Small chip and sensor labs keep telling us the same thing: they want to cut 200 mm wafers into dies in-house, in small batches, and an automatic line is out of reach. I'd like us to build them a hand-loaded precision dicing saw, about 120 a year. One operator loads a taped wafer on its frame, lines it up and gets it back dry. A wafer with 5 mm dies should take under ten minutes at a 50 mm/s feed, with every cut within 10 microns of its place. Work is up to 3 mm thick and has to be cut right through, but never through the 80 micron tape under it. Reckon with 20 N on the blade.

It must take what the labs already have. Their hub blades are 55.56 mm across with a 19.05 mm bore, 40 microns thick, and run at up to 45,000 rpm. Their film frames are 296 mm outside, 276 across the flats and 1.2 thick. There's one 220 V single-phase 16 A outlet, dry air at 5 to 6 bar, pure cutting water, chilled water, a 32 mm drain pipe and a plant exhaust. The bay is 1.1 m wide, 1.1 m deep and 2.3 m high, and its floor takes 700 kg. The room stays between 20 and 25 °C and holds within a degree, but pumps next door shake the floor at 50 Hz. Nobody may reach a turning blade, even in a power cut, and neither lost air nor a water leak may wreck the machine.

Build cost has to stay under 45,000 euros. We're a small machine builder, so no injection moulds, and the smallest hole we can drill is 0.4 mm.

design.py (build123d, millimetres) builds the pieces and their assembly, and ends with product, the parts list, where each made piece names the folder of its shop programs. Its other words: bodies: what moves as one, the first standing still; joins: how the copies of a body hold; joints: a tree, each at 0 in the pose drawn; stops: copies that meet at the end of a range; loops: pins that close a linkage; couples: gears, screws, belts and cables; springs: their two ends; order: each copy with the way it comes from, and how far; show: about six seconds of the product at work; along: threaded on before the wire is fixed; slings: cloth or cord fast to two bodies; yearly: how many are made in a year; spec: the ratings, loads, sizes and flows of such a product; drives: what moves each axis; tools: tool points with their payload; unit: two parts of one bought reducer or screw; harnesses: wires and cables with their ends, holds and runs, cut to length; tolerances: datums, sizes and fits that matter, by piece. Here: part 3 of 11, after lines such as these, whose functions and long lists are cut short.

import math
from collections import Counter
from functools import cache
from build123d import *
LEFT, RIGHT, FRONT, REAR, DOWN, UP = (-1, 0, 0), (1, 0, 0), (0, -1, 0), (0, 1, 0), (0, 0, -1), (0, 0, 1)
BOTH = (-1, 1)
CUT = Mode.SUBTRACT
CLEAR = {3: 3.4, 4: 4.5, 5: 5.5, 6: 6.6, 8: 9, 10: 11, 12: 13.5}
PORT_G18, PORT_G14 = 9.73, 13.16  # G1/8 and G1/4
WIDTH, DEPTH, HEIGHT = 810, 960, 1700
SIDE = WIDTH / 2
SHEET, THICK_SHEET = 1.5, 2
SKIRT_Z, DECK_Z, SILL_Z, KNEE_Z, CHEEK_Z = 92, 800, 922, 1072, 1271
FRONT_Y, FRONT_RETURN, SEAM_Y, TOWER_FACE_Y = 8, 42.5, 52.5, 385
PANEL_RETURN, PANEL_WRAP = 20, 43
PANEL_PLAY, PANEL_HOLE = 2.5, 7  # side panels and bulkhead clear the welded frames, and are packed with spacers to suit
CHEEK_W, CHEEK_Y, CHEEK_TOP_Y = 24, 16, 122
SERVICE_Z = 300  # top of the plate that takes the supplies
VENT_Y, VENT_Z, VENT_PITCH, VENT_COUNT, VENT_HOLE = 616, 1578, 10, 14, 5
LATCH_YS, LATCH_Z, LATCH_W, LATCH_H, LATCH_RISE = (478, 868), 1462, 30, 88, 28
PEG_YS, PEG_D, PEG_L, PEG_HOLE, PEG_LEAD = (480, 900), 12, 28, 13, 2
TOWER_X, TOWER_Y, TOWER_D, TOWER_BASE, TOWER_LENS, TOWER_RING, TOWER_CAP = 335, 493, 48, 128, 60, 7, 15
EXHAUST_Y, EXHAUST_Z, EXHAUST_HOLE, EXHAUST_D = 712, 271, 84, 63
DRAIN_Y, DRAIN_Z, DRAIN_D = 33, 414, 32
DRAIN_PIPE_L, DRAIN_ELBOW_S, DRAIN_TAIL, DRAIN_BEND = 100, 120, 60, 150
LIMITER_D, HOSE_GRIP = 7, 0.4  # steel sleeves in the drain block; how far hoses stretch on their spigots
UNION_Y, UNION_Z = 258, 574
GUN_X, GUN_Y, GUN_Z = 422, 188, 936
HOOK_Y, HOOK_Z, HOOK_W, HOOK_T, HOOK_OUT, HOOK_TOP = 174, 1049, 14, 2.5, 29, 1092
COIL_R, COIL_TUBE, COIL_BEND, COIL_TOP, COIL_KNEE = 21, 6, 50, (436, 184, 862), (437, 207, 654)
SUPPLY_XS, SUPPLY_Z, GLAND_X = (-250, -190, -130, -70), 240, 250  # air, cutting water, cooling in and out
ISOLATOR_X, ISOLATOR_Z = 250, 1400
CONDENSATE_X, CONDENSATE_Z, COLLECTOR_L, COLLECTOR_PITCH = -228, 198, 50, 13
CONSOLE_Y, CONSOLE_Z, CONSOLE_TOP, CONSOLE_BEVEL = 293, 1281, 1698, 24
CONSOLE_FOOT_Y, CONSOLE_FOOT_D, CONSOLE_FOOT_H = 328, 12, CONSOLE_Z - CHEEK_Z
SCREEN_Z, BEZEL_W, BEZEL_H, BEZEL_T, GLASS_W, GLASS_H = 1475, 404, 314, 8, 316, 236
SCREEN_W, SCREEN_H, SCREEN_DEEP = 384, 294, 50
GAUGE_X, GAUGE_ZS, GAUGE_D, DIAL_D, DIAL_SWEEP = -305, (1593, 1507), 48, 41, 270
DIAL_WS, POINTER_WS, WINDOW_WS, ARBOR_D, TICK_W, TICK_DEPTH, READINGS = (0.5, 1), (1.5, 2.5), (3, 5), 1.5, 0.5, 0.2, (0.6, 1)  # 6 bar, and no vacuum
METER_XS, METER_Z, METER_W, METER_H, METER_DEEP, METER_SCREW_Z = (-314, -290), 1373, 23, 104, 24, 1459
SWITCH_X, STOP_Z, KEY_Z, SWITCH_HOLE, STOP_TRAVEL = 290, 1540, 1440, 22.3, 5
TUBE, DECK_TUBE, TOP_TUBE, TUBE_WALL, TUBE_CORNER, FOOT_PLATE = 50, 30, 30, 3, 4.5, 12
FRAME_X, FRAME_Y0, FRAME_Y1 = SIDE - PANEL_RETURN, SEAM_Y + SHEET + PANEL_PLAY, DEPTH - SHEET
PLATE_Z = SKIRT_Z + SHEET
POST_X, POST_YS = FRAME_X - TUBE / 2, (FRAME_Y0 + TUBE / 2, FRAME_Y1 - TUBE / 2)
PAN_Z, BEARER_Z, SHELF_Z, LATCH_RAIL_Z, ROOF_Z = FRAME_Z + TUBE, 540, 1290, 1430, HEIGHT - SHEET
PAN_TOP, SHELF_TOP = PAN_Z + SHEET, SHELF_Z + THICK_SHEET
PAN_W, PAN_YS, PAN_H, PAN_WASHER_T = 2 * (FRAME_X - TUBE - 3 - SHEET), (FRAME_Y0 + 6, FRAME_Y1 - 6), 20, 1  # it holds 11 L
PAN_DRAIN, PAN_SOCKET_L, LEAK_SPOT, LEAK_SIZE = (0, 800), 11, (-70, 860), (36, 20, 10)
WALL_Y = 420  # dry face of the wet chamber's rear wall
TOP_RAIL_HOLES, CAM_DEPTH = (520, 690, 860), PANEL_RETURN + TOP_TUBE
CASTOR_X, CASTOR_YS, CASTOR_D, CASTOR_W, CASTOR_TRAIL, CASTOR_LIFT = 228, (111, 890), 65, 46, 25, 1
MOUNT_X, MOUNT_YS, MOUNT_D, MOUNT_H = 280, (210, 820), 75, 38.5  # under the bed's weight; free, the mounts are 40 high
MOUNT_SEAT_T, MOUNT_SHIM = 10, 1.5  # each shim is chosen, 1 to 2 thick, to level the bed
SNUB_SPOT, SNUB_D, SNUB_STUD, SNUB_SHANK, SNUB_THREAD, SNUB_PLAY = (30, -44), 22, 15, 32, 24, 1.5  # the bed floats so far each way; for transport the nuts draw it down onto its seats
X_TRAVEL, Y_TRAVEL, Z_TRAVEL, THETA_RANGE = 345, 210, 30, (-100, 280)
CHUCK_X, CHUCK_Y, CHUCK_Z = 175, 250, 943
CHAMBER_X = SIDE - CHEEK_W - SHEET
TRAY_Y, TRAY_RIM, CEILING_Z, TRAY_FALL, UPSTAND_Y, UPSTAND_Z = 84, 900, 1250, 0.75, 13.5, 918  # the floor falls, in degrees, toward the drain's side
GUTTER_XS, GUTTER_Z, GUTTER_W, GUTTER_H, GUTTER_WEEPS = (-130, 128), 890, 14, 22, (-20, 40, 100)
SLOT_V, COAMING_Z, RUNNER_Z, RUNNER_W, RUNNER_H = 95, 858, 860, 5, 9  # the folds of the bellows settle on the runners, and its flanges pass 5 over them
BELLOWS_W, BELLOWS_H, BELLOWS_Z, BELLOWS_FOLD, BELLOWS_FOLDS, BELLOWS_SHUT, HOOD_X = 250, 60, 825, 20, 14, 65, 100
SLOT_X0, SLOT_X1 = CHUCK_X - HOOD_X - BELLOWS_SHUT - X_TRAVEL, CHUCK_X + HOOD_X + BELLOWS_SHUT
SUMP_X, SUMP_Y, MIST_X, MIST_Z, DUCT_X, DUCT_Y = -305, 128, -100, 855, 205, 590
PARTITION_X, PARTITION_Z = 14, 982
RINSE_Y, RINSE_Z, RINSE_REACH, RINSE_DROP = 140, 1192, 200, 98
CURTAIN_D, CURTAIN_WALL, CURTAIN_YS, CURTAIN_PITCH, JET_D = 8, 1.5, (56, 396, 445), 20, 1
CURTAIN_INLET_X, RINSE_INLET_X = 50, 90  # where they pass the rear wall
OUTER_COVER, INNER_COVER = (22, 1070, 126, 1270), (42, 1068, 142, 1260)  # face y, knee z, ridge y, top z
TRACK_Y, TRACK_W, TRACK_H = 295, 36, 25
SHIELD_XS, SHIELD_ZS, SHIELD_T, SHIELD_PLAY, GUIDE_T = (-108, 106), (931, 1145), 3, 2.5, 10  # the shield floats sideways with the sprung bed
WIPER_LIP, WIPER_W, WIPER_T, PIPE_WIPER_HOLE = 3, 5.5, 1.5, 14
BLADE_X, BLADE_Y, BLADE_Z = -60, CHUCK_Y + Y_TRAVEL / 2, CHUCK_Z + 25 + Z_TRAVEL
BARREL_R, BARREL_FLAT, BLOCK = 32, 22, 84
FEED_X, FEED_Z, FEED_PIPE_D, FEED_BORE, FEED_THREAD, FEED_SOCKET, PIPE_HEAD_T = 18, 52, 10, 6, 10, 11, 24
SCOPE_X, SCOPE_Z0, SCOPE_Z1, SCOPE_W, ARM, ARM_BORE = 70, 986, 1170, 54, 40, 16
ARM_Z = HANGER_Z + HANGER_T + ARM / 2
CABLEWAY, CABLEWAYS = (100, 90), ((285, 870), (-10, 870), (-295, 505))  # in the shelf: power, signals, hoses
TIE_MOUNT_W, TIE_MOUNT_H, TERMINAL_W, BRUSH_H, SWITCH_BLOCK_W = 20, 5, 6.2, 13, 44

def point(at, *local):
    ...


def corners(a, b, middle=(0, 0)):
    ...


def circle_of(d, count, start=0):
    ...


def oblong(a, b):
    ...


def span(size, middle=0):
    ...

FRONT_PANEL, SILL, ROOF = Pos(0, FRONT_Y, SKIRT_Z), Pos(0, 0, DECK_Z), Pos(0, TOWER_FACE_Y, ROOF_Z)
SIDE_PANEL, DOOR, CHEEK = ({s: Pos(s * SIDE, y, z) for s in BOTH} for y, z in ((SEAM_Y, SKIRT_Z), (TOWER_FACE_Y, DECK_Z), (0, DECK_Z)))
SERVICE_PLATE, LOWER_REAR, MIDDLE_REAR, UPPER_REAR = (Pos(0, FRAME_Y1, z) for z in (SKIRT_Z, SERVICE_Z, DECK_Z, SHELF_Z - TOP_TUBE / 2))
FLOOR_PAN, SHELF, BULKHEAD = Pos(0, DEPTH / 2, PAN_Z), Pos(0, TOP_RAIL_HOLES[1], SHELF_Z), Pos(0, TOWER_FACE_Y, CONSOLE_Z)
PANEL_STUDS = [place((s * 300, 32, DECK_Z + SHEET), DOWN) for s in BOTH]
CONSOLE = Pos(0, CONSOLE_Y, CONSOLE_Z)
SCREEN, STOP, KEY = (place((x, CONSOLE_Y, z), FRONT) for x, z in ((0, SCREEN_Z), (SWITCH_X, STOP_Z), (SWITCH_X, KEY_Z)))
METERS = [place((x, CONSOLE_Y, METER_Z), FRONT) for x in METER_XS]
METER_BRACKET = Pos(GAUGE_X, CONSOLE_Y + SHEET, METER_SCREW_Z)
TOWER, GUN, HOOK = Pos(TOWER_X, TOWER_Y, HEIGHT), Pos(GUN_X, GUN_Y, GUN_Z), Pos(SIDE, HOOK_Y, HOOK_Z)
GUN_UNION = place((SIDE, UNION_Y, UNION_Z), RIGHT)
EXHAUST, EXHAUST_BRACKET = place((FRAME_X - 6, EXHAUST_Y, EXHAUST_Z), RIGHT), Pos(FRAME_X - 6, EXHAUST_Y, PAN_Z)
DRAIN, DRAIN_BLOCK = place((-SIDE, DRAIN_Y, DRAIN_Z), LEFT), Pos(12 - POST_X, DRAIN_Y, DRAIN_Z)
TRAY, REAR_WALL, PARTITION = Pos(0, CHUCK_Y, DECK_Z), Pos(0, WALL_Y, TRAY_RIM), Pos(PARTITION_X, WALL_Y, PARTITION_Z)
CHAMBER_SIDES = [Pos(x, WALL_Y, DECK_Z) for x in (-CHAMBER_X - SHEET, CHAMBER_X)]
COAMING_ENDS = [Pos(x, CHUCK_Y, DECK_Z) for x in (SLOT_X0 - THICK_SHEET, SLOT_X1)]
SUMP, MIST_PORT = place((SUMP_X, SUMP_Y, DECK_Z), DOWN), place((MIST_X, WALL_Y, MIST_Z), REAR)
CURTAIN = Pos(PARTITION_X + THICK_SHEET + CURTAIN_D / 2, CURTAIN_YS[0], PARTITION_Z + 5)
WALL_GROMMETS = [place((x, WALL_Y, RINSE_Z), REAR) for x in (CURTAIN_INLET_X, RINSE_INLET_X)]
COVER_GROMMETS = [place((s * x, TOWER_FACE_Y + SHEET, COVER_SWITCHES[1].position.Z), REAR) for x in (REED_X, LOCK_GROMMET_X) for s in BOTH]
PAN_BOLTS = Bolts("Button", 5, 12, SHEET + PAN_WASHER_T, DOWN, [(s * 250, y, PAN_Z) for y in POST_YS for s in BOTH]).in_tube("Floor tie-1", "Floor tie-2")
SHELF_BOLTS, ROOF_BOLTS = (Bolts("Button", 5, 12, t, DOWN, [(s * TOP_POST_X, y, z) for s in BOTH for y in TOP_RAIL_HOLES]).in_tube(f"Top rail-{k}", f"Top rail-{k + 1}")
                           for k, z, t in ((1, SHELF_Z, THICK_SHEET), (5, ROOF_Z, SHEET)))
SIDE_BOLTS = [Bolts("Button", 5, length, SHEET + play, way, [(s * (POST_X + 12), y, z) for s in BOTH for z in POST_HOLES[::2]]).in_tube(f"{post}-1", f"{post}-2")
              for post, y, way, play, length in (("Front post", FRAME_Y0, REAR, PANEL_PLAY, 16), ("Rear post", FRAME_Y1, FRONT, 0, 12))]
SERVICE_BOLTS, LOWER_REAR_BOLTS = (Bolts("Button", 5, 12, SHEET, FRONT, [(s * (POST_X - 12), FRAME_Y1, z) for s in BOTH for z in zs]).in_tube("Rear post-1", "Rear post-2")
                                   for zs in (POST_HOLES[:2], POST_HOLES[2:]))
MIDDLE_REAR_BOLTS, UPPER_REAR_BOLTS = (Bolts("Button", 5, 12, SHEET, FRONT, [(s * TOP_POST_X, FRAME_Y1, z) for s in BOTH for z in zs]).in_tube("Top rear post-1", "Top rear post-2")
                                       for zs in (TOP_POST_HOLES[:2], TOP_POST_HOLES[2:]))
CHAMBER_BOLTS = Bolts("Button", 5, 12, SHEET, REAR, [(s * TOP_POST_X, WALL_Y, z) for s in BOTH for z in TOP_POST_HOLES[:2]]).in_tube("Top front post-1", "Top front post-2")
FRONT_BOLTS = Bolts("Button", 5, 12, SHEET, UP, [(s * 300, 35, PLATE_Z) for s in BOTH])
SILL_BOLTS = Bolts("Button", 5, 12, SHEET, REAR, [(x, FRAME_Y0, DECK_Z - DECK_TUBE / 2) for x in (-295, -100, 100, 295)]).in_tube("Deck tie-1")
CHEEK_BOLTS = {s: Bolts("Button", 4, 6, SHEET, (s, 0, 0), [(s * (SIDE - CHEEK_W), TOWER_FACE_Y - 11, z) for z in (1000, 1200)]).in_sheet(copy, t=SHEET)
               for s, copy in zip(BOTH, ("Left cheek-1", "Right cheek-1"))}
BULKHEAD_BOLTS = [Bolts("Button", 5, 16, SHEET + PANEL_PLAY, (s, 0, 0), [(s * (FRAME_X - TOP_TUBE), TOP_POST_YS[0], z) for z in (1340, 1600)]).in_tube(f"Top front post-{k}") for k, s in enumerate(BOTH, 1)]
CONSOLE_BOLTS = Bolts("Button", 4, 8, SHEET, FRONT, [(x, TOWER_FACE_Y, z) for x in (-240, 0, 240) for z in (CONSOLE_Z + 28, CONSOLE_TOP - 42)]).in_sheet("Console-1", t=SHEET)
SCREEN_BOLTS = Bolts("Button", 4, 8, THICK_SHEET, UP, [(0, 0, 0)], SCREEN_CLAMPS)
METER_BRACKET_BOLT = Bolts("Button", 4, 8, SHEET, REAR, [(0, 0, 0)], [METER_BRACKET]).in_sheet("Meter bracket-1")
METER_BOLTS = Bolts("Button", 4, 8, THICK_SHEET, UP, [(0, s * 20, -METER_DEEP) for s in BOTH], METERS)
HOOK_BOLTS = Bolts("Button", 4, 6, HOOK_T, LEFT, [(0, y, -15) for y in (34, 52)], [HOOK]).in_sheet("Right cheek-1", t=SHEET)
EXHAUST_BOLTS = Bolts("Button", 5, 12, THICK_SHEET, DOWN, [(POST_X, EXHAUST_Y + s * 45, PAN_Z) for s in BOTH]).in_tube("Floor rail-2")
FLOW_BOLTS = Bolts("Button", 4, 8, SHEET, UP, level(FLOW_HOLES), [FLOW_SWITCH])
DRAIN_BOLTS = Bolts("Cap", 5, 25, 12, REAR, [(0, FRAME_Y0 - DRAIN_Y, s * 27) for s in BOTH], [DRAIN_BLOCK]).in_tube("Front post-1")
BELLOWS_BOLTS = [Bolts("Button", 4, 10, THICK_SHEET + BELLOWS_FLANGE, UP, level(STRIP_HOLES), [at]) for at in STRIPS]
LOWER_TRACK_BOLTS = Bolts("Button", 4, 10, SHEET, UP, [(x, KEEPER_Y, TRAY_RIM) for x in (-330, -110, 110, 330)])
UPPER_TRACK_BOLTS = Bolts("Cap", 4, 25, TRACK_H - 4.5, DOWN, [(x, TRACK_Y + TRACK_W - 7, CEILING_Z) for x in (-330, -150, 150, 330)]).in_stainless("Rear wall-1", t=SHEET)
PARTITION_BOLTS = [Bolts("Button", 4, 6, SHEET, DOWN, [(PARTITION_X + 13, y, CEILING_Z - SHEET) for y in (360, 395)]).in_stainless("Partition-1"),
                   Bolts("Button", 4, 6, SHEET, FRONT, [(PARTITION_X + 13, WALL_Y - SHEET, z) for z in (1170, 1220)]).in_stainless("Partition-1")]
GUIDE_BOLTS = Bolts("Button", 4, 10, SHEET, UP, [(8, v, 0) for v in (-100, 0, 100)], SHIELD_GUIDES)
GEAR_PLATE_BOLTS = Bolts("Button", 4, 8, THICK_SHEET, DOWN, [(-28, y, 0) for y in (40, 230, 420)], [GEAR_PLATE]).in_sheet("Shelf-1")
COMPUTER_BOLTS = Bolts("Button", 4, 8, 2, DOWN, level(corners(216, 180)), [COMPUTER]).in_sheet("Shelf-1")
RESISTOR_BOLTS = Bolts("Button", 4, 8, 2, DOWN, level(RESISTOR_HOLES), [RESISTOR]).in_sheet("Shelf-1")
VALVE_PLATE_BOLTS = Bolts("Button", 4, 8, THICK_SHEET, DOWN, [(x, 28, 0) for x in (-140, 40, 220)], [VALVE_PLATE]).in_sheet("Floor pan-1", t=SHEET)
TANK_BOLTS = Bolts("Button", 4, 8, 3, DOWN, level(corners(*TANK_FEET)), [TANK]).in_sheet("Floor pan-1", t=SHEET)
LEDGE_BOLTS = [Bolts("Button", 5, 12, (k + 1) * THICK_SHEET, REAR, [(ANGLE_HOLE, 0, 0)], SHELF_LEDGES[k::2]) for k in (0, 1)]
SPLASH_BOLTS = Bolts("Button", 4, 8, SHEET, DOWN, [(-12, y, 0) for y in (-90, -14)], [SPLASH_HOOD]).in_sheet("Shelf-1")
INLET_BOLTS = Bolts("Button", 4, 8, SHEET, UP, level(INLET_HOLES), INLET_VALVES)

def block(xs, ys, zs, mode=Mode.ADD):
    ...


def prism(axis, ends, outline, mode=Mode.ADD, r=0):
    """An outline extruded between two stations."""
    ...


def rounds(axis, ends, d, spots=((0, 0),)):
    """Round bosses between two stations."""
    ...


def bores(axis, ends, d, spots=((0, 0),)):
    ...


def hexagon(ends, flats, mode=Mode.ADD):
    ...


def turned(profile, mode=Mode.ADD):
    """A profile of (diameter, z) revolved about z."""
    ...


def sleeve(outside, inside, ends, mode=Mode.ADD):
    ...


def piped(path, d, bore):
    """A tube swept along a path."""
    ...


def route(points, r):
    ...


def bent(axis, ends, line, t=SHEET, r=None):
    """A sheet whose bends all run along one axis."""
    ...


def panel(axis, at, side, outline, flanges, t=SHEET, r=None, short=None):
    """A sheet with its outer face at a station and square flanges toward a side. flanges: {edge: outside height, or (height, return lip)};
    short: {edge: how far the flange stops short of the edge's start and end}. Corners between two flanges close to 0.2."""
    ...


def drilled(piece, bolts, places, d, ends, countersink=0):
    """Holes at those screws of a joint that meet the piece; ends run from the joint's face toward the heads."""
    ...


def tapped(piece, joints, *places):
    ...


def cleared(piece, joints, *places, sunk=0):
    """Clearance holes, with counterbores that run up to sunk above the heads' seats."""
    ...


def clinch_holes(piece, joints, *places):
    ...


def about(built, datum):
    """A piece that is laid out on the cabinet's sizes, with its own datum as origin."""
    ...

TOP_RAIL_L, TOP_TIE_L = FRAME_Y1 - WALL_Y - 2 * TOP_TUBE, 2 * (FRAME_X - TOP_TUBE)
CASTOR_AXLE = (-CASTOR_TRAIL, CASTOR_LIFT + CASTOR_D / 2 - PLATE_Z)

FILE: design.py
def make_castor_fork():
    y, z = CASTOR_AXLE
    with BuildPart() as fork:
        prism("z", (-4, 0), oblong(span(104), span(80)), r=8)
        rounds("z", (-16, -4), 64)
        prism("x", span(CASTOR_W + 10), [(30, -16), (-34, -16), (y - 14, z - 12), (y + 12, z - 12), (30, -30)], r=6)
        block(span(CASTOR_W + 2), span(120), (-21, -PLATE_Z), CUT)
        rounds("x", span(CASTOR_W + 10), 12, [CASTOR_AXLE])
        for s in BOTH:
            prism("x", (s * (CASTOR_W / 2 + 5), s * (CASTOR_W / 2 + 11)), [(y + a, z + b) for a, b in circle_of(19, 6)])
        bores("z", (-4, 0), 9, corners(84, 60))
    return fork.part


def make_castor_wheel():
    with BuildPart() as wheel:
        rounds("x", span(CASTOR_W), CASTOR_D, [CASTOR_AXLE])
        fillet(wheel.edges().filter_by(GeomType.CIRCLE), 5)
        bores("x", span(CASTOR_W), 12.1, [CASTOR_AXLE])
    return wheel.part


def make_isolator():
    with BuildPart() as mount:
        turned([(12, 0), (MOUNT_D, 0), (MOUNT_D, MOUNT_H), (12, MOUNT_H), (12, MOUNT_H + 37), (0, MOUNT_H + 37), (0, 15), (12, 15)])
    return mount.part


def make_mount_seat():
    (x, y), half, rim = SNUB_SPOT, MOUNT_D / 2 + 2.5, 18
    with BuildPart() as plate:
        prism("z", span(MOUNT_SEAT_T), [(-half, half), (-half, -half), (x - rim, y - rim), (x + rim, y - rim), (x + rim, half)], r=12)
        bores("z", span(MOUNT_SEAT_T), CLEAR[12])
        bores("z", span(MOUNT_SEAT_T), 12 + 2 * SNUB_PLAY, [SNUB_SPOT])
    return plate.part


def make_mount_shim():  # round, so that it clears the snubber however it lies; slotted, so that it is changed with the screw only loosened
    with BuildPart() as shim:
        rounds("z", (-MOUNT_SHIM, 0), MOUNT_D)
        prism("z", (-MOUNT_SHIM, 0), oblong(span(CLEAR[12]), (-CLEAR[12] / 2, MOUNT_D)), CUT, r=6)
    return shim.part


def make_snubber():  # screwed into the bed: its shoulder, its shank and its nut stop against the mount's seat
    tip = -MOUNT_H - SNUB_SHANK
    with BuildPart() as post:
        turned([(0, tip), (10, tip), (12, tip + 1), (12, -MOUNT_H), (SNUB_D, -MOUNT_H), (SNUB_D, 0), (7.7, 0), (7.7, 3), (10, 3), (10, SNUB_STUD - 1), (8, SNUB_STUD), (0, SNUB_STUD)])
        bores("x", span(SNUB_D), 6.5, [(0, -MOUNT_H / 2)])  # for a tommy bar
    return post.part


def make_snubber_nut():
    with BuildPart() as nut:
        turned([(0, 0), (26, 0), (26, 1.8), (17, 3.5), (17, 16), (0, 16)])
        hexagon((0, 12), 18)
        bores("z", (0, 16), 12)
    return nut.part


# ---- Skin
def make_front_panel():
    with BuildPart() as sheet:
        panel("y", FRONT_Y, 1, oblong(span(WIDTH), (SKIRT_Z, DECK_Z - 2)), dict.fromkeys(range(4), FRONT_RETURN), r=3)
        prism("x", (-SIDE, SHEET - SIDE), oblong((DRAIN_Y - 17, SEAM_Y + 20), (DRAIN_Z - 17, DRAIN_Z + 23)), CUT, r=16)  # passes the drain
        bores("z", (DECK_Z - 5, DECK_Z), 4.5, [(at.position.X, at.position.Y) for at in PANEL_STUDS])
        cleared(sheet, [FRONT_BOLTS])
    return about(sheet, FRONT_PANEL)


def side_panel(s):
    with BuildPart() as sheet:
        panel("x", s * SIDE, -s, oblong((SEAM_Y, DEPTH), (SKIRT_Z, DECK_Z - 0.5)), {0: PANEL_RETURN, 1: PANEL_WRAP, 2: PANEL_RETURN, 3: PANEL_WRAP})
        for bolts in SIDE_BOLTS:
            drilled(sheet, bolts, (), PANEL_HOLE, (0, bolts.grip))
        if s > 0:
            bores("x", (SIDE - SHEET, SIDE), EXHAUST_HOLE, [(EXHAUST_Y, EXHAUST_Z)])
            bores("x", (SIDE - SHEET, SIDE), 20.5, [(UNION_Y, UNION_Z)])
    return about(sheet, SIDE_PANEL[s])


def make_left_side_panel():
    return side_panel(-1)


def make_right_side_panel():
    return side_panel(1)


def vent(a, b):
    steps = [(k - (VENT_COUNT - 1) / 2) * VENT_PITCH for k in range(VENT_COUNT)]
    return [(a + i, b + j) for i in steps for j in steps]


def side_door(s):  # its lower seam lies level with the cheek's foot
    skin = (s * SIDE, s * (SIDE - SHEET))
    with BuildPart() as sheet:
        panel("x", s * SIDE, -s, oblong((TOWER_FACE_Y + 0.5, DEPTH), (DECK_Z + 0.5, HEIGHT)), dict.fromkeys(range(4), PANEL_RETURN))
        for y in LATCH_YS:
            block(skin, span(LATCH_W - 5.8, y), span(LATCH_H - 5.8, LATCH_Z + LATCH_RISE), CUT)
        bores("x", skin, VENT_HOLE, vent(VENT_Y, VENT_Z))  # air leaves on the right
    return about(sheet, DOOR[s])


def make_left_door():
    return side_door(-1)


def make_right_door():
    return side_door(1)


def make_door_peg():  # stud-welded inside the door
    with BuildPart() as peg:
        rounds("z", (0, PEG_L), PEG_D)
        chamfer(peg.edges().sort_by(Axis.Z)[-1], PEG_LEAD)
    return peg.part


def make_latch_case():
    with BuildPart() as case:
        prism("z", (0, 2.5), oblong(span(LATCH_W), span(LATCH_H, LATCH_RISE)), r=3)
        block(span(LATCH_W - 6), span(LATCH_H - 6, LATCH_RISE), (-16, 0))
        prism("y", span(40, LATCH_RISE), [(-12.7, -SHEET), (12.7, -SHEET), (12, -7), (-12, -7)])  # spring barbs
        prism("z", (1.5, 2.5), oblong(span(20), span(LATCH_H - 10, LATCH_RISE)), CUT, r=2)
        prism("z", (1.5, 3), oblong(span(18), (31, 66)), r=2)
        rounds("z", (1.5, 3), 11, [(0, 23)])  # release button
        bores("z", (-16, 3), 10.1)
    return case.part


def make_latch_cam():
    with BuildPart() as cam:
        turned([(0, 3), (15, 3), (15, 1.55), (10, 1.55), (10, -16.05), (15, -16.05), (15, -CAM_DEPTH), (0, -CAM_DEPTH)])
        block(span(8), span(8), (-CAM_DEPTH - 2.5, -CAM_DEPTH))
        bores("z", (-CAM_DEPTH - 3, 7 - CAM_DEPTH), 4)
        block(span(8), span(1.6), (0, 3), CUT)
    return cam.part


def make_latch_tongue():
    with BuildPart() as tongue:
        prism("z", (-CAM_DEPTH - 3, -CAM_DEPTH), oblong(span(18), (-44, 9)), r=5)
        for s in BOTH:  # ramps draw the door in
            prism("y", (-44, -20), [(s * 4, -CAM_DEPTH), (s * 9, -CAM_DEPTH), (s * 9, -CAM_DEPTH - 1.5)], CUT)
        block(span(8), span(8), (-CAM_DEPTH - 2.5, -CAM_DEPTH), CUT)
        bores("z", (-CAM_DEPTH - 3, -CAM_DEPTH), CLEAR[4])
    return tongue.part


def rear_sheet(xs, zs, joints, holes, datum):
    with BuildPart() as sheet:
        prism("y", (FRAME_Y1, DEPTH), oblong(xs, zs), r=2)
        cleared(sheet, joints)
        for d, spots in holes:
            bores("y", (FRAME_Y1, DEPTH), d, spots)
    return about(sheet, datum)


def make_service_plate():
    return rear_sheet(span(2 * POST_X), (SKIRT_Z, SERVICE_Z), [SERVICE_BOLTS, FLOW_BOLTS, INLET_BOLTS],
                      [(20.5, [(CONDENSATE_X, CONDENSATE_Z), *[(x, SUPPLY_Z) for x in (*SUPPLY_XS, GLAND_X)]])], SERVICE_PLATE)


def make_lower_rear_panel():
    return rear_sheet(span(2 * POST_X), (SERVICE_Z + 1, DECK_Z - 0.5), [LOWER_REAR_BOLTS], [], LOWER_REAR)


def make_middle_rear_panel():  # the spindle comes out here
    return rear_sheet(span(2 * FRAME_X - 1), (DECK_Z + 0.5, UPPER_REAR.position.Z - 0.5), [MIDDLE_REAR_BOLTS], [], MIDDLE_REAR)


def make_upper_rear_panel():
    return rear_sheet(span(2 * FRAME_X - 1), (UPPER_REAR.position.Z + 0.5, ROOF_Z - 0.5), [UPPER_REAR_BOLTS], [(SWITCH_HOLE, [(ISOLATOR_X, ISOLATOR_Z)])], UPPER_REAR)


def make_roof():
    with BuildPart() as sheet:
        prism("z", (ROOF_Z, HEIGHT), oblong(span(2 * FRAME_X - 1), (TOWER_FACE_Y + 0.5, DEPTH)), r=2)
        bores("z", (ROOF_Z, HEIGHT), SWITCH_HOLE, [(TOWER_X, TOWER_Y)])
        cleared(sheet, [ROOF_BOLTS])
    return about(sheet, ROOF)


def make_floor_pan():  # catches leaks: its sides are seam-welded on, and its screws are sealed
    (front, back), rim = PAN_YS, PAN_Z + PAN_H
    with BuildPart() as sheet:
        bent("x", span(PAN_W), [(front, rim), (front, PAN_Z), (back, PAN_Z), (back, rim)])
        bores("z", (PAN_Z, PAN_TOP), 11, [PAN_DRAIN])
        cleared(sheet, [PAN_BOLTS])
        clinch_holes(sheet, [VALVE_PLATE_BOLTS, TANK_BOLTS])
    return about(sheet, FLOOR_PAN)


def make_pan_side():
    with BuildPart() as sheet:
        block(span(SHEET), PAN_YS, (PAN_Z, PAN_Z + PAN_H))
    return about(sheet, FLOOR_PAN)


def make_pan_drain_plug():
    with BuildPart() as plug:
        turned([(0, -8), (PORT_G14, -8), (PORT_G14, 0), (18, 0), (18, 5), (0, 5)])
        hexagon((0, 5), 6, CUT)
    return plug.part


def make_leak_sensor():
    long, wide, high = LEAK_SIZE
    with BuildPart() as sensor:
        prism("z", (0, high), oblong(span(long), span(wide)), r=4)
        block((-long / 2, 0), span(wide), (0, 0.5), CUT)  # water creeps under its lens here
    return sensor.part


def make_shelf():
    with BuildPart() as sheet:
        panel("z", SHELF_Z, 1, oblong(span(2 * FRAME_X - 2), (WALL_Y + TOP_TUBE + 2, FRAME_Y1 - TOP_TUBE - 2)), {0: 16, 2: 16}, THICK_SHEET)
        for spot in CABLEWAYS:
            prism("z", span(6, SHELF_Z), oblong(*map(span, CABLEWAY, spot)), CUT, r=15)
        cleared(sheet, [SHELF_BOLTS, *LEDGE_BOLTS])
        clinch_holes(sheet, [GEAR_PLATE_BOLTS, COMPUTER_BOLTS, RESISTOR_BOLTS, SPLASH_BOLTS])
    return about(sheet, SHELF)


def make_sill():
    with BuildPart() as sheet:
        bent("x", span(WIDTH - 2 * SHEET), [(FRAME_Y0, DECK_Z - 26), (FRAME_Y0, DECK_Z + SHEET), (SHEET, DECK_Z + SHEET), (SHEET, SILL_Z - SHEET), (CHEEK_Y, SILL_Z - SHEET)])
        for s in BOTH:
            block((s * (FRAME_X - TUBE), s * SIDE), (FRAME_Y0 - 3 * SHEET, FRAME_Y0), (DECK_Z - 26, DECK_Z + SHEET), CUT)
        bores("z", (DECK_Z, DECK_Z + SHEET), 4, [(at.position.X, at.position.Y) for at in PANEL_STUDS])
        cleared(sheet, [SILL_BOLTS])
    return about(sheet, SILL)


def cheek(s):
    outline = [(0, DECK_Z), (TOWER_FACE_Y, DECK_Z), (TOWER_FACE_Y, CHEEK_Z), (CHEEK_TOP_Y, CHEEK_Z), (CHEEK_Y, KNEE_Z), (CHEEK_Y, SILL_Z), (0, SILL_Z)]
    with BuildPart() as sheet:
        panel("x", s * SIDE, -s, outline, {1: (CHEEK_W, 18), 2: CHEEK_W, 3: CHEEK_W, 4: CHEEK_W}, short={3: (1.5, 1.5), 4: (0, 1.5)})
        clinch_holes(sheet, [CHEEK_BOLTS[s], HOOK_BOLTS])
    return about(sheet, CHEEK[s])


def make_left_cheek():
    return cheek(-1)


def make_right_cheek():
    return cheek(1)


# ---- Console
CONSOLE_LINE = [(TOWER_FACE_Y, CONSOLE_TOP), (CONSOLE_Y + CONSOLE_BEVEL, CONSOLE_TOP), (CONSOLE_Y, CONSOLE_TOP - CONSOLE_BEVEL), (CONSOLE_Y, CONSOLE_Z), (TOWER_FACE_Y, CONSOLE_Z)]

def make_console():
    face = (CONSOLE_Y, CONSOLE_Y + SHEET)
    with BuildPart() as sheet:
        bent("x", span(WIDTH - 2 * SHEET), [(TOWER_FACE_Y, CONSOLE_TOP - 52), *CONSOLE_LINE, (TOWER_FACE_Y, CONSOLE_Z + 38)], r=3)
        block(span(SCREEN_W + 1), face, span(SCREEN_H + 1, SCREEN_Z), CUT)
        block((METER_XS[0] - METER_W / 2 - 0.3, METER_XS[1] + METER_W / 2 + 0.3), face, span(METER_H + 0.6, METER_Z), CUT)
        bores("y", face, 40.5, [(GAUGE_X, z) for z in GAUGE_ZS])
        bores("y", face, SWITCH_HOLE, [(SWITCH_X, STOP_Z), (SWITCH_X, KEY_Z)])
        cleared(sheet, [METER_BRACKET_BOLT])
        clinch_holes(sheet, [CONSOLE_BOLTS])
    return about(sheet, CONSOLE)


def make_console_end():
    with BuildPart() as sheet:
        prism("x", span(SHEET), CONSOLE_LINE, r=3 + SHEET)
    return about(sheet, CONSOLE)


def make_bulkhead():  # carries the console
    with BuildPart() as sheet:
        panel("y", TOWER_FACE_Y, 1, oblong(span(TOP_TIE_L - 2 * PANEL_PLAY), (CEILING_Z + 4, ROOF_Z - 1)), dict.fromkeys((1, 3), WALL_Y + TOP_TUBE - 4 - TOWER_FACE_Y), short={1: (44, 36), 3: (36, 44)})
        prism("y", span(6, TOWER_FACE_Y), oblong(span(660), (CONSOLE_Z + 42, CONSOLE_TOP - 66)), CUT, r=15)
        bores("y", span(6, TOWER_FACE_Y), 12, [(at.position.X, at.position.Z) for at in COVER_GROMMETS])
        cleared(sheet, [CONSOLE_BOLTS, *BULKHEAD_BOLTS])
    return about(sheet, BULKHEAD)


def make_touch_screen():
    with BuildPart() as case:
        prism("z", (0, BEZEL_T), oblong(span(BEZEL_W), span(BEZEL_H)), r=8)
        fillet(case.edges().group_by(Axis.Z)[-1], 2.5)
        block(span(SCREEN_W), span(SCREEN_H), (-SCREEN_DEEP, 0))
        block(span(GLASS_W), span(GLASS_H), (BEZEL_T - 4, BEZEL_T), CUT)
        rounds("z", (BEZEL_T, BEZEL_T + 0.8), 9, [(178, -28 - 13 * k) for k in range(7)])  # menu keys
        tapped(case, [SCREEN_BOLTS], SCREEN)
    return case.part


def make_screen_glass():
    with BuildPart() as glass:
        block(span(GLASS_W), span(GLASS_H), (BEZEL_T - 4, BEZEL_T - 1))
    return glass.part


def make_screen_clamp():
    with BuildPart() as clamp:
        bent("y", span(24), [(-10, -THICK_SHEET), (19, -THICK_SHEET), (19, SCREEN_DEEP - SHEET)], THICK_SHEET)
        bores("z", (-THICK_SHEET, 0), CLEAR[4])
    return clamp.part


def make_gauge():
    with BuildPart() as gauge:
        turned([(0, DIAL_WS[0]), (DIAL_D, DIAL_WS[0]), (DIAL_D, 5), (GAUGE_D - 3, 5), (GAUGE_D, 3), (GAUGE_D, 0), (40, 0), (40, -24), (9.7, -24), (9.7, -42), (3, -42), (3, -26), (0, -26)])
        hexagon((-32, -24), 12)
        rounds("z", (DIAL_WS[0], POINTER_WS[1]), ARBOR_D)
    return gauge.part


def make_gauge_dial():
    with BuildPart() as dial:
        sleeve(DIAL_D, 2 * ARBOR_D, DIAL_WS)
        for count, long in ((21, 2), (6, 4)):
            with Locations((0, 0, DIAL_WS[1])):
                with PolarLocations((DIAL_D - long) / 2 - 2, count, 90 - DIAL_SWEEP / 2, DIAL_SWEEP, endpoint=True):
                    Box(long, TICK_W, 2 * TICK_DEPTH, mode=CUT)
    return dial.part


def make_gauge_pointer():
    with BuildPart() as pointer:
        rounds("z", POINTER_WS, 4)
        prism("z", span(0.3, sum(POINTER_WS) / 2), [(-1, -6), (1, -6), (0.2, 16), (-0.2, 16)])
        bores("z", POINTER_WS, ARBOR_D + 0.03)  # fixed with lacquer once it is set to zero
    return pointer.part


def make_console_foot():
    with BuildPart() as foot:
        turned([(0, 0), (CONSOLE_FOOT_D, 0), (CONSOLE_FOOT_D - 2, -CONSOLE_FOOT_H), (0, -CONSOLE_FOOT_H)])
    return foot.part


def ring_nut(d, flats, h):
    with BuildPart() as nut:
        hexagon((0, h), flats)
        bores("z", (0, h), d)
    return nut.part


METER_KNOB_V, METER_PORT_V, METER_TURNS = -43, 40, 8


def make_flowmeter():
    with BuildPart() as meter:
        block(span(METER_W), span(METER_H), (-METER_DEEP, 4))
        chamfer(meter.edges().group_by(Axis.Z)[-1], 1)
        ports = [(0, s * METER_PORT_V) for s in BOTH]
        rounds("z", (-METER_DEEP - 16, -METER_DEEP), 12, ports)
        bores("z", (-METER_DEEP - 16, -6), 6, ports)
        bores("y", span(2 * METER_PORT_V + 8), 8, [(0, -7)])  # the float's tube
        bores("z", (-2, 4), 6.1, [(0, METER_KNOB_V)])
        block(span(METER_W), span(1, METER_H / 2 - 18), (3.5, 4), CUT)  # the top cap's seam
        with Locations((0, 0, 4)):  # the scale
            with GridLocations(1, 6, 1, 10):
                Box(8, TICK_W, 2 * TICK_DEPTH, mode=CUT)
        tapped(meter, [METER_BOLTS], METERS[0])
    return meter.part


def make_flowmeter_knob():
    with BuildPart() as knob:
        turned([(0, -2), (6, -2), (6, 10), (16, 10), (16, 23), (13, 25), (0, 25)])
        bores("z", (10, 25), 2, circle_of(17, 12))
    return knob.part


def make_meter_bracket():
    middle, back = sum(METER_XS) / 2, CONSOLE_Y + METER_DEEP
    with BuildPart() as sheet:
        bent("x", span(52, middle), [(CONSOLE_Y + SHEET, METER_SCREW_Z + 10), (CONSOLE_Y + SHEET, METER_Z + 62), (back, METER_Z + 62), (back, METER_Z - 54)], THICK_SHEET)
        bores("y", span(6, back), 13, [(x, METER_Z + s * METER_PORT_V) for x in METER_XS for s in BOTH])
        cleared(sheet, [METER_BOLTS])
        clinch_holes(sheet, [METER_BRACKET_BOLT])
    return about(sheet, METER_BRACKET)


def switch_body(collar, seat=0):
    """A 22 mm panel switch with its contact block."""
    with BuildPart() as body:
        turned([(0, -22), (22, -22), (22, seat), (29.5, seat), (29.5, collar - 2), (26, collar), (16.1, collar), (16.1, -8), (0, -8)])
        block(span(15), span(15), (-47, -22))
    return body.part


def make_stop_switch():
    return switch_body(12, 1)


def make_stop_button():
    with BuildPart() as button:
        turned([(0, STOP_TRAVEL - 8), (16, STOP_TRAVEL - 8), (16, 18), (30, 18), (40, 22), (40, 30), (34, 34), (20, 36), (0, 36.5)])
    return button.part


def make_stop_legend():
    with BuildPart() as disc:
        sleeve(64, SWITCH_HOLE, (0, 1))
    return disc.part


def make_key_switch():
    return switch_body(10)


def make_key():
    with BuildPart() as key:
        rounds("z", (-8, 13), 16)
        prism("y", span(2), [(-4, 13), (4, 13), (4, 16), (11, 20), (11, 32), (5, 38), (-5, 38), (-11, 32), (-11, 20), (-4, 16)])
        bores("y", span(2), 5, [(0, 33)])
    return key.part


def make_key_ring():
    with BuildPart() as ring:
        Torus(8, 0.6)
    return ring.part


def make_spare_key():
    with BuildPart() as key:
        prism("z", span(2), [(-5, 5), (5, 5), (11, -1), (11, -13), (4, -18), (4, -41), (0, -45), (-3, -42), (-2, -36), (-4, -32), (-2, -28), (-4, -24), (-4, -18), (-11, -13), (-11, -1)])
        bores("z", span(2), 5)
    return key.part


def make_tower_base():
    with BuildPart() as base:
        turned([(14, -14), (22, -14), (22, 0), (TOWER_D + 2, 0), (TOWER_D + 2, 6), (TOWER_D, 8), (TOWER_D, TOWER_BASE), (0, TOWER_BASE), (0, 20), (14, 20)])
        with Locations(*[(0, 0, TOWER_BASE - 18 - 5 * k) for k in range(5)]):  # the buzzer's slots
            with PolarLocations(TOWER_D / 2, 6, 15):
                Box(6, 18, 2.5, mode=CUT)
    return base.part


def make_tower_lens():
    with BuildPart() as lens:
        sleeve(TOWER_D, TOWER_D - 6, (0, TOWER_LENS))
        bores("z", (0, TOWER_LENS), 5, circle_of(TOWER_D - 8, 18))  # flutes spread the light
    return lens.part


def make_tower_cap():
    with BuildPart() as cap:
        rounds("z", (0, TOWER_CAP), TOWER_D)
        fillet(cap.edges().sort_by(Axis.Z)[-1], 6)
    return cap.part


def make_main_switch():
    with BuildPart() as body:
        add(switch_body(6))
        prism("z", (0, 4), oblong(span(64), span(64)), r=5)
        bores("z", (-8, 6), 16.1)
        for s in BOTH:
            block(span(1.6, s * 7.5), span(15), (-32, -30), CUT)
    return body.part


def make_switch_block():  # two poles; it clips on the switch's square shank
    with BuildPart() as body:
        prism("z", (-62, -24), oblong(span(SWITCH_BLOCK_W), span(48)), r=3)
        for ends, wide in (((-47, -32), 15), ((-32, -30), 13.4), ((-30, -24), 15)):
            block(span(wide), span(15), ends, CUT)
        bores("z", (-62, -56), 6, corners(28, 12))  # terminal screws
    return body.part


def make_main_switch_knob():
    with BuildPart() as knob:
        turned([(0, -8), (16, -8), (16, 6.1), (44, 6.1), (42, 11), (0, 11)])
        prism("z", (11, 24), oblong(span(10), span(42)), r=4)
    return knob.part


# ---- Blow gun and outlets
def make_gun_hook():
    with BuildPart() as hook:
        bent("y", span(HOOK_W), [(HOOK_T, -22), (HOOK_T, -HOOK_T), (HOOK_OUT + HOOK_T, -HOOK_T), (HOOK_OUT + HOOK_T, HOOK_TOP - HOOK_Z)], HOOK_T)
        fillet(hook.edges().filter_by(Axis.X).group_by(Axis.Z)[-1], 4)
        block((0, HOOK_T), (0, 59), (-22, -8))
        cleared(hook, [HOOK_BOLTS], HOOK)
    return hook.part


TRIGGER_PIN, GUN_MOUTH = (38, 108), (20, 121)


def make_blow_gun():
    eye_y, eye_z = HOOK_Y - GUN_Y, HOOK_Z - GUN_Z
    with BuildPart() as gun:
        turned([(0, -9), (11, -9), (11, 0), (23, 0), (23, 16), (21, 18), (22, 98), (0, 98)])
        prism("x", span(18), [(-4, 64), (34, 60), (32, 100), (46, 104), (42, 116), (28, 121), (6, 121), (-4, 100)], r=3)
        prism("x", span(6), [(eye_y - 14, eye_z - 14), (-6, 84), (10, 100), (10, eye_z + 8), (eye_y - 10, eye_z + 7)], r=6)  # hanging eye
        prism("x", span(20), oblong(span(HOOK_W + 3, eye_y), (eye_z - 13, eye_z)), CUT, r=1.4)
        block(span(20), (eye_y - 20, eye_y), (eye_z - 13, eye_z - 10), CUT)  # the eye's mouth
        block(span(12.4), (30, 50), (96, 114), CUT)
        rounds("x", span(18), 4, [TRIGGER_PIN])
        bores("z", (-9, 6), COIL_TUBE)
        bores("z", (GUN_MOUTH[1] - 10, GUN_MOUTH[1]), 6, [(0, GUN_MOUTH[0])])
    return gun.part


def make_gun_trigger():
    with BuildPart() as trigger:
        with BuildSketch(Plane.YZ):
            with BuildLine():
                Spline((43, 112), (54, 84), (64, 52), (82, 22), (110, 11))
                Line((110, 11), (109, 3))
                Spline((109, 3), (74, 13), (50, 46), (38, 66))
                Polyline((38, 66), (34, 102), (34, 112), (43, 112))
            make_face()
        extrude(amount=6, both=True)
        bores("x", span(12), 4.1, [TRIGGER_PIN])
    return trigger.part


def make_gun_nozzle():
    y, z = GUN_MOUTH
    with BuildPart() as nozzle:
        piped(route([(0, y, z - 10), (0, y, z + 5), (0, y + 38, z + 58), (0, y + 60, z + 77)], 12), 6, 3.5)
    return nozzle.part


def make_coiled_hose():
    hanging, bending, lying, steps = 11, 6, 1, 8  # turns, and points a turn
    top, knee, out = Vector(COIL_TOP), Vector(COIL_KNEE), Vector(RIGHT).rotate(Axis.Z, 60)
    beside, points = out.cross(Vector(UP)), []
    for k in range((hanging + bending + lying) * steps + 1):
        turn = k / steps
        share, tilt = min(turn / hanging, 1), min(max(turn - hanging, 0) / bending, 1) * math.pi / 2
        middle = top + (knee - top) * (1.1 * share - 0.1 * share ** 4) + (out * (1 - math.cos(tilt)) - Vector(UP) * math.sin(tilt)) * COIL_BEND
        middle += out * max(turn - hanging - bending, 0) * 1.5 * COIL_TUBE
        outer = -out * math.cos(tilt) - Vector(UP) * math.sin(tilt)
        points.append(middle + (outer * math.cos(2 * math.pi * turn) - beside * math.sin(2 * math.pi * turn)) * COIL_R)
    ways = {k: (points[k + 1] - points[k - 1]).normalized() for k in range(1, len(points) - 1)}
    start, end = Vector(point(GUN, 0, 0, -12)), Vector(point(GUN_UNION, 0, 0, 14))
    with BuildPart() as hose:
        with BuildLine() as line:
            Line(point(GUN, 0, 0, 6), start)
            Spline(start, points[1], tangents=(DOWN, ways[1]))
            for k in range(1, len(points) - 2, 2):
                Spline(*points[k:k + 3], tangents=(ways[k], ways[k + 2]))
            Spline(points[-2], end, tangents=(ways[len(points) - 2], LEFT))
            Line(end, point(GUN_UNION, 0, 0, -2))
        path = line.wire()
        rims = [[Wire.make_circle(d / 2, Plane(path @ u, z_dir=path % u)) for d in (COIL_TUBE, 4)] for u in (0, 1)]
        skins = [face for rim in rims[0] for face in Shell.sweep(rim, path).faces()]
        add(Solid(Shell(skins + [Face(outside, [inside]) for outside, inside in rims])).fix())
    return about(hose, GUN)


def bulkhead_union(tube):
    with BuildPart() as union:
        turned([(0, -22), (20, -22), (20, 0), (tube + 8, 0), (tube + 8, 8), (tube + 5, 8), (tube + 5, 11), (0, 11)])
        hexagon((0, 4), 23)
        bores("z", (-22, 11), tube - 2)
        for ends in ((-2, 11), (-22, -9)):
            bores("z", ends, tube)
    return union.part


def make_condensate_collector():
    ports = corners(COLLECTOR_PITCH, COLLECTOR_PITCH)
    with BuildPart() as collector:
        rounds("z", (-24, -9), 10)
        prism("z", (-COLLECTOR_L, -24), oblong(span(2 * COLLECTOR_PITCH), span(2 * COLLECTOR_PITCH)), r=6)
        turned([(0, -9), (7, -9), (7, -27), (20, -30), (20, -34), (0, -34)], CUT)
        bores("z", (-COLLECTOR_L, -32), 4, ports)
        bores("z", (-COLLECTOR_L, -36), 6, ports)
    return collector.part


def make_mains_gland():
    with BuildPart() as gland:
        turned([(10, -9), (20, -9), (20, 22), (16, 26), (10, 26)])
        for ends in ((0, 5), (9, 20)):
            hexagon(ends, 24)
        bores("z", (-9, 26), 10)
    return gland.part


def make_exhaust_socket():
    with BuildPart() as socket:
        turned([(55, -34), (EXHAUST_D, -34), (EXHAUST_D, 0), (68, 0), (68, 34), (55, 34)])
        fillet(socket.edges().group_by(Axis.Z)[-1].filter_by(GeomType.CIRCLE), 2.5)
    return socket.part


def make_exhaust_bracket():
    with BuildPart() as sheet:
        bent("y", span(110), [(-34, 0), (0, 0), (0, EXHAUST_Z - PAN_Z + 55)], THICK_SHEET)
        bores("x", span(6), EXHAUST_D + 0.2, [(0, EXHAUST_Z - PAN_Z)])
        cleared(sheet, [EXHAUST_BOLTS], EXHAUST_BRACKET)
    return sheet.part


def make_mist_hose():
    end = point(EXHAUST, 0, 0, -THICK_SHEET)
    with BuildPart() as hose:
        piped(route([point(MIST_PORT, 0, 0, 8), (MIST_X, DUCT_Y, MIST_Z), (DUCT_X, DUCT_Y, MIST_Z), (DUCT_X, DUCT_Y, 420), (DUCT_X, *end[1:]), end], 90), EXHAUST_D + 3, EXHAUST_D - HOSE_GRIP)
    return about(hose, MIST_PORT)


def make_drain_hose():
    x, y, z = point(DRAIN, 0, DRAIN_TAIL - 30, -DRAIN_ELBOW_S)
    with BuildPart() as hose:
        piped(route([point(SUMP, 0, 0, 32), (SUMP_X, SUMP_Y, 675), (x, y, 535), (x, y, z)], DRAIN_BEND), DRAIN_D + 3, DRAIN_D - HOSE_GRIP)
    return about(hose, SUMP)


def make_drain_elbow():
    with BuildPart() as bend:
        piped(route([(0, 0, -DRAIN_PIPE_L), (0, 0, -DRAIN_ELBOW_S), (0, DRAIN_TAIL, -DRAIN_ELBOW_S)], DRAIN_D / 2 + 1), DRAIN_D, DRAIN_D - 4)
        turned([(DRAIN_D - 2, -DRAIN_PIPE_L), (DRAIN_D - 2, -DRAIN_PIPE_L - 2), (DRAIN_D + 8, -DRAIN_PIPE_L - 2), (DRAIN_D + 8, 22 - DRAIN_PIPE_L), (DRAIN_D + 0.1, 22 - DRAIN_PIPE_L),
                (DRAIN_D + 0.1, -DRAIN_PIPE_L)])
    return bend.part


def plain_tube(d, bore, ends):
    with BuildPart() as tube:
        sleeve(d, bore, ends)
    return tube.part


def hose_clip(d):
    with BuildPart() as clip:
        sleeve(d + 1.2, d, (0, 9))
        rounds("y", span(16), 7, [(d / 2 + 3.7, 4.5)])  # the worm
    return clip.part


def make_drain_pipe():
    return plain_tube(DRAIN_D, DRAIN_D - 4, (-DRAIN_PIPE_L, 10))


def make_drain_socket():
    with BuildPart() as socket:
        sleeve(56, DRAIN_D + 0.1, (1, 24))
        fillet(socket.edges().group_by(Axis.Z)[-1].sort_by(SortBy.LENGTH)[-1], 4)
    return socket.part


def make_drain_block():
    with BuildPart() as holder:
        block(span(22), (-20, FRAME_Y0 - DRAIN_Y), span(72))
        bores("x", span(22), DRAIN_D + 0.1)
        cleared(holder, [DRAIN_BOLTS], DRAIN_BLOCK, sunk=40)
        drilled(holder, DRAIN_BOLTS, [DRAIN_BLOCK], LIMITER_D, (0, DRAIN_BOLTS.grip))
    return holder.part


# ---- Wet chamber
def make_tray():
    waist, floor = (DECK_Z + TRAY_RIM) / 2, (DECK_Z - SHEET, BELLOWS_Z)
    with BuildPart() as trough:
        bent("x", (-SHEET, WIDTH), [(TRAY_Y, 60), (TRAY_Y, 0), (WALL_Y, 0), (WALL_Y, 60)])
        bores("z", span(4 * SHEET), DRAIN_D + 0.2, [((SUMP_X + CHAMBER_X) / math.cos(math.radians(TRAY_FALL)), SUMP_Y)])
    with BuildPart() as sheet:
        add(Pos(-CHAMBER_X, 0, DECK_Z) * Rot(0, -TRAY_FALL, 0) * trough.part)
        block(span(2 * CHAMBER_X), (0, DEPTH), (floor[0], waist), Mode.INTERSECT)
        bent("x", span(2 * CHAMBER_X), [(UPSTAND_Y, UPSTAND_Z), (UPSTAND_Y, TRAY_RIM - SHEET), (TRAY_Y, TRAY_RIM - SHEET), (TRAY_Y, waist)])
        block(span(2 * CHAMBER_X), (WALL_Y - SHEET, WALL_Y), (waist, TRAY_RIM))
        block((SLOT_X0 - THICK_SHEET, SLOT_X1 + THICK_SHEET), span(2 * (SLOT_V + THICK_SHEET), CHUCK_Y), floor, CUT)
        bores("y", span(6, WALL_Y), EXHAUST_D - 3, [(MIST_X, MIST_Z)])
        for x in GUTTER_WEEPS:  # the gutter drains through these
            prism("y", span(6, WALL_Y), oblong(span(20, x), (GUTTER_Z + SHEET, GUTTER_Z + SHEET + 5)), CUT, r=1.5)
        cleared(sheet, [LOWER_TRACK_BOLTS])
    return about(sheet, TRAY)


def make_gutter():  # catches what runs down the splash shield behind the wall; its corners are welded
    with BuildPart() as sheet:
        panel("z", 0, 1, oblong(GUTTER_XS, (0, GUTTER_W)), dict.fromkeys((1, 2, 3), GUTTER_H))
    return sheet.part


def make_rear_wall():
    room = WIPER_W + SHIELD_PLAY + 0.5
    with BuildPart() as sheet:
        bent("x", span(2 * CHAMBER_X), [(WALL_Y, TRAY_RIM), (WALL_Y, CEILING_Z), (TRACK_Y, CEILING_Z)])
        prism("y", span(6, WALL_Y), oblong(span(2 * (BARREL_R + room), BLADE_X), (BLADE_Z - BARREL_FLAT - Z_TRAVEL - room, BLADE_Z + FEED_Z + FEED_PIPE_D / 2 + room)), CUT, r=4)
        prism("y", span(6, WALL_Y), oblong(span(ARM + 2 * room, SCOPE_X), (ARM_Z - ARM / 2 - Z_TRAVEL - room, ARM_Z + ARM / 2 + room)), CUT, r=4)
        bores("y", span(6, WALL_Y), 12, [(at.position.X, at.position.Z) for at in WALL_GROMMETS])
        cleared(sheet, [CHAMBER_BOLTS, GUIDE_BOLTS, *PARTITION_BOLTS])
        clinch_holes(sheet, [UPPER_TRACK_BOLTS])
    return about(sheet, REAR_WALL)


def make_chamber_side():
    outline = [(TRAY_Y - 4, DECK_Z), (WALL_Y, DECK_Z), (WALL_Y, CEILING_Z + 4), (TOWER_FACE_Y - 2, CEILING_Z + 4), (TOWER_FACE_Y - 2, CHEEK_Z - 1),
               (CHEEK_TOP_Y + 2, CHEEK_Z - 1), (CHEEK_Y + 2, KNEE_Z - 1), (CHEEK_Y + 2, UPSTAND_Z + 1), (UPSTAND_Y - SHEET, UPSTAND_Z + 1),
               (UPSTAND_Y - SHEET, TRAY_RIM - 6), (TRAY_Y - 4, TRAY_RIM - 6)]
    with BuildPart() as sheet:
        prism("x", (CHAMBER_X, CHAMBER_X + SHEET), outline)
        cleared(sheet, [CHEEK_BOLTS[1]])
    return about(sheet, CHAMBER_SIDES[1])


def make_coaming_side():  # keeps water out of the slot and carries the bellows
    with BuildPart() as sheet:
        block((0, SLOT_X1 - SLOT_X0), span(THICK_SHEET), (0, COAMING_Z - DECK_Z))
    return sheet.part


def make_bellows_runner():
    length, top = (0, SLOT_X1 - SLOT_X0), RUNNER_Z - DECK_Z
    with BuildPart() as runner:
        prism("x", length, oblong(span(RUNNER_W), (top - RUNNER_H, top)), r=1)
        block(length, span(THICK_SHEET), (0, COAMING_Z - DECK_Z), CUT)
    return runner.part


def make_coaming_end():
    foot, low, top = SLOT_V + THICK_SHEET, BELLOWS_Z - DECK_Z, BELLOWS_Z + BELLOWS_H - DECK_Z
    half = [(foot, 0), (foot, low), (BELLOWS_W / 2, low), (BELLOWS_W / 2, top)]
    with BuildPart() as sheet:
        prism("x", (0, THICK_SHEET), half + [(-v, z) for v, z in half[::-1]])
        cleared(sheet, [BELLOWS_BOLTS[0]], COAMING_ENDS[0])
    return sheet.part


def make_drain_spigot():
    return plain_tube(DRAIN_D, DRAIN_D - 3, (-2, 62))


def make_mist_spigot():
    return plain_tube(EXHAUST_D, EXHAUST_D - 3, (0, 40))


def make_mist_baffle():  # sheds spray in front of the exhaust port
    with BuildPart() as sheet:
        bent("x", span(120), [(-SHEET, 52), (-SHEET, 38), (-26, 30), (-26, -28)])
    return sheet.part


def make_partition():
    face, knee, ridge, top = INNER_COVER
    back, under = WALL_Y - SHEET, CEILING_Z - SHEET
    outline = [(face + 9, PARTITION_Z), (back, PARTITION_Z), (back, under), (ridge + 5, under), (face + 9, knee - 3)]
    with BuildPart() as sheet:
        panel("x", PARTITION_X, 1, outline, {1: 22, 2: 22}, THICK_SHEET, short={1: (0, 4), 2: (4, TRACK_Y - ridge)})
        bores("x", span(6, PARTITION_X), 20.5, [(RINSE_Y, RINSE_Z)])
        clinch_holes(sheet, PARTITION_BOLTS)
    return about(sheet, PARTITION)


CURTAIN_PATH = [(0, 0, 0), (0, CURTAIN_YS[1] - CURTAIN_YS[0], 0), *[point(CURTAIN.inverse(), CURTAIN_INLET_X, y, RINSE_Z) for y in CURTAIN_YS[1:]]]
CURTAIN_JETS = [CHUCK_Y - CURTAIN_YS[0] + CURTAIN_PITCH * k for k in range(-6, 7)]


def make_air_curtain_pipe():
    with BuildPart() as pipe:
        piped(route(CURTAIN_PATH, 2 * CURTAIN_D), CURTAIN_D, CURTAIN_D - 2 * CURTAIN_WALL)
        bores("z", (-CURTAIN_D / 2, 0), JET_D, [(0, y) for y in CURTAIN_JETS])
        bores("y", (0, 8), 6)  # takes the plug
    return pipe.part


def make_rinse_tube():  # flushes slurry off the bellows
    with BuildPart() as tube:
        piped(route([(0, 0, -2), (0, 0, RINSE_REACH), (0, -RINSE_DROP, RINSE_REACH)], 88), COIL_TUBE, 4)
    return tube.part


def set_screw(d, length):
    with BuildPart() as screw:
        turned([(0, -length), (0.8 * d, -length), (d, 0.1 * d - length), (d, 0), (0, 0)])
        hexagon((-2, 0), d / 2, CUT)
    return screw.part
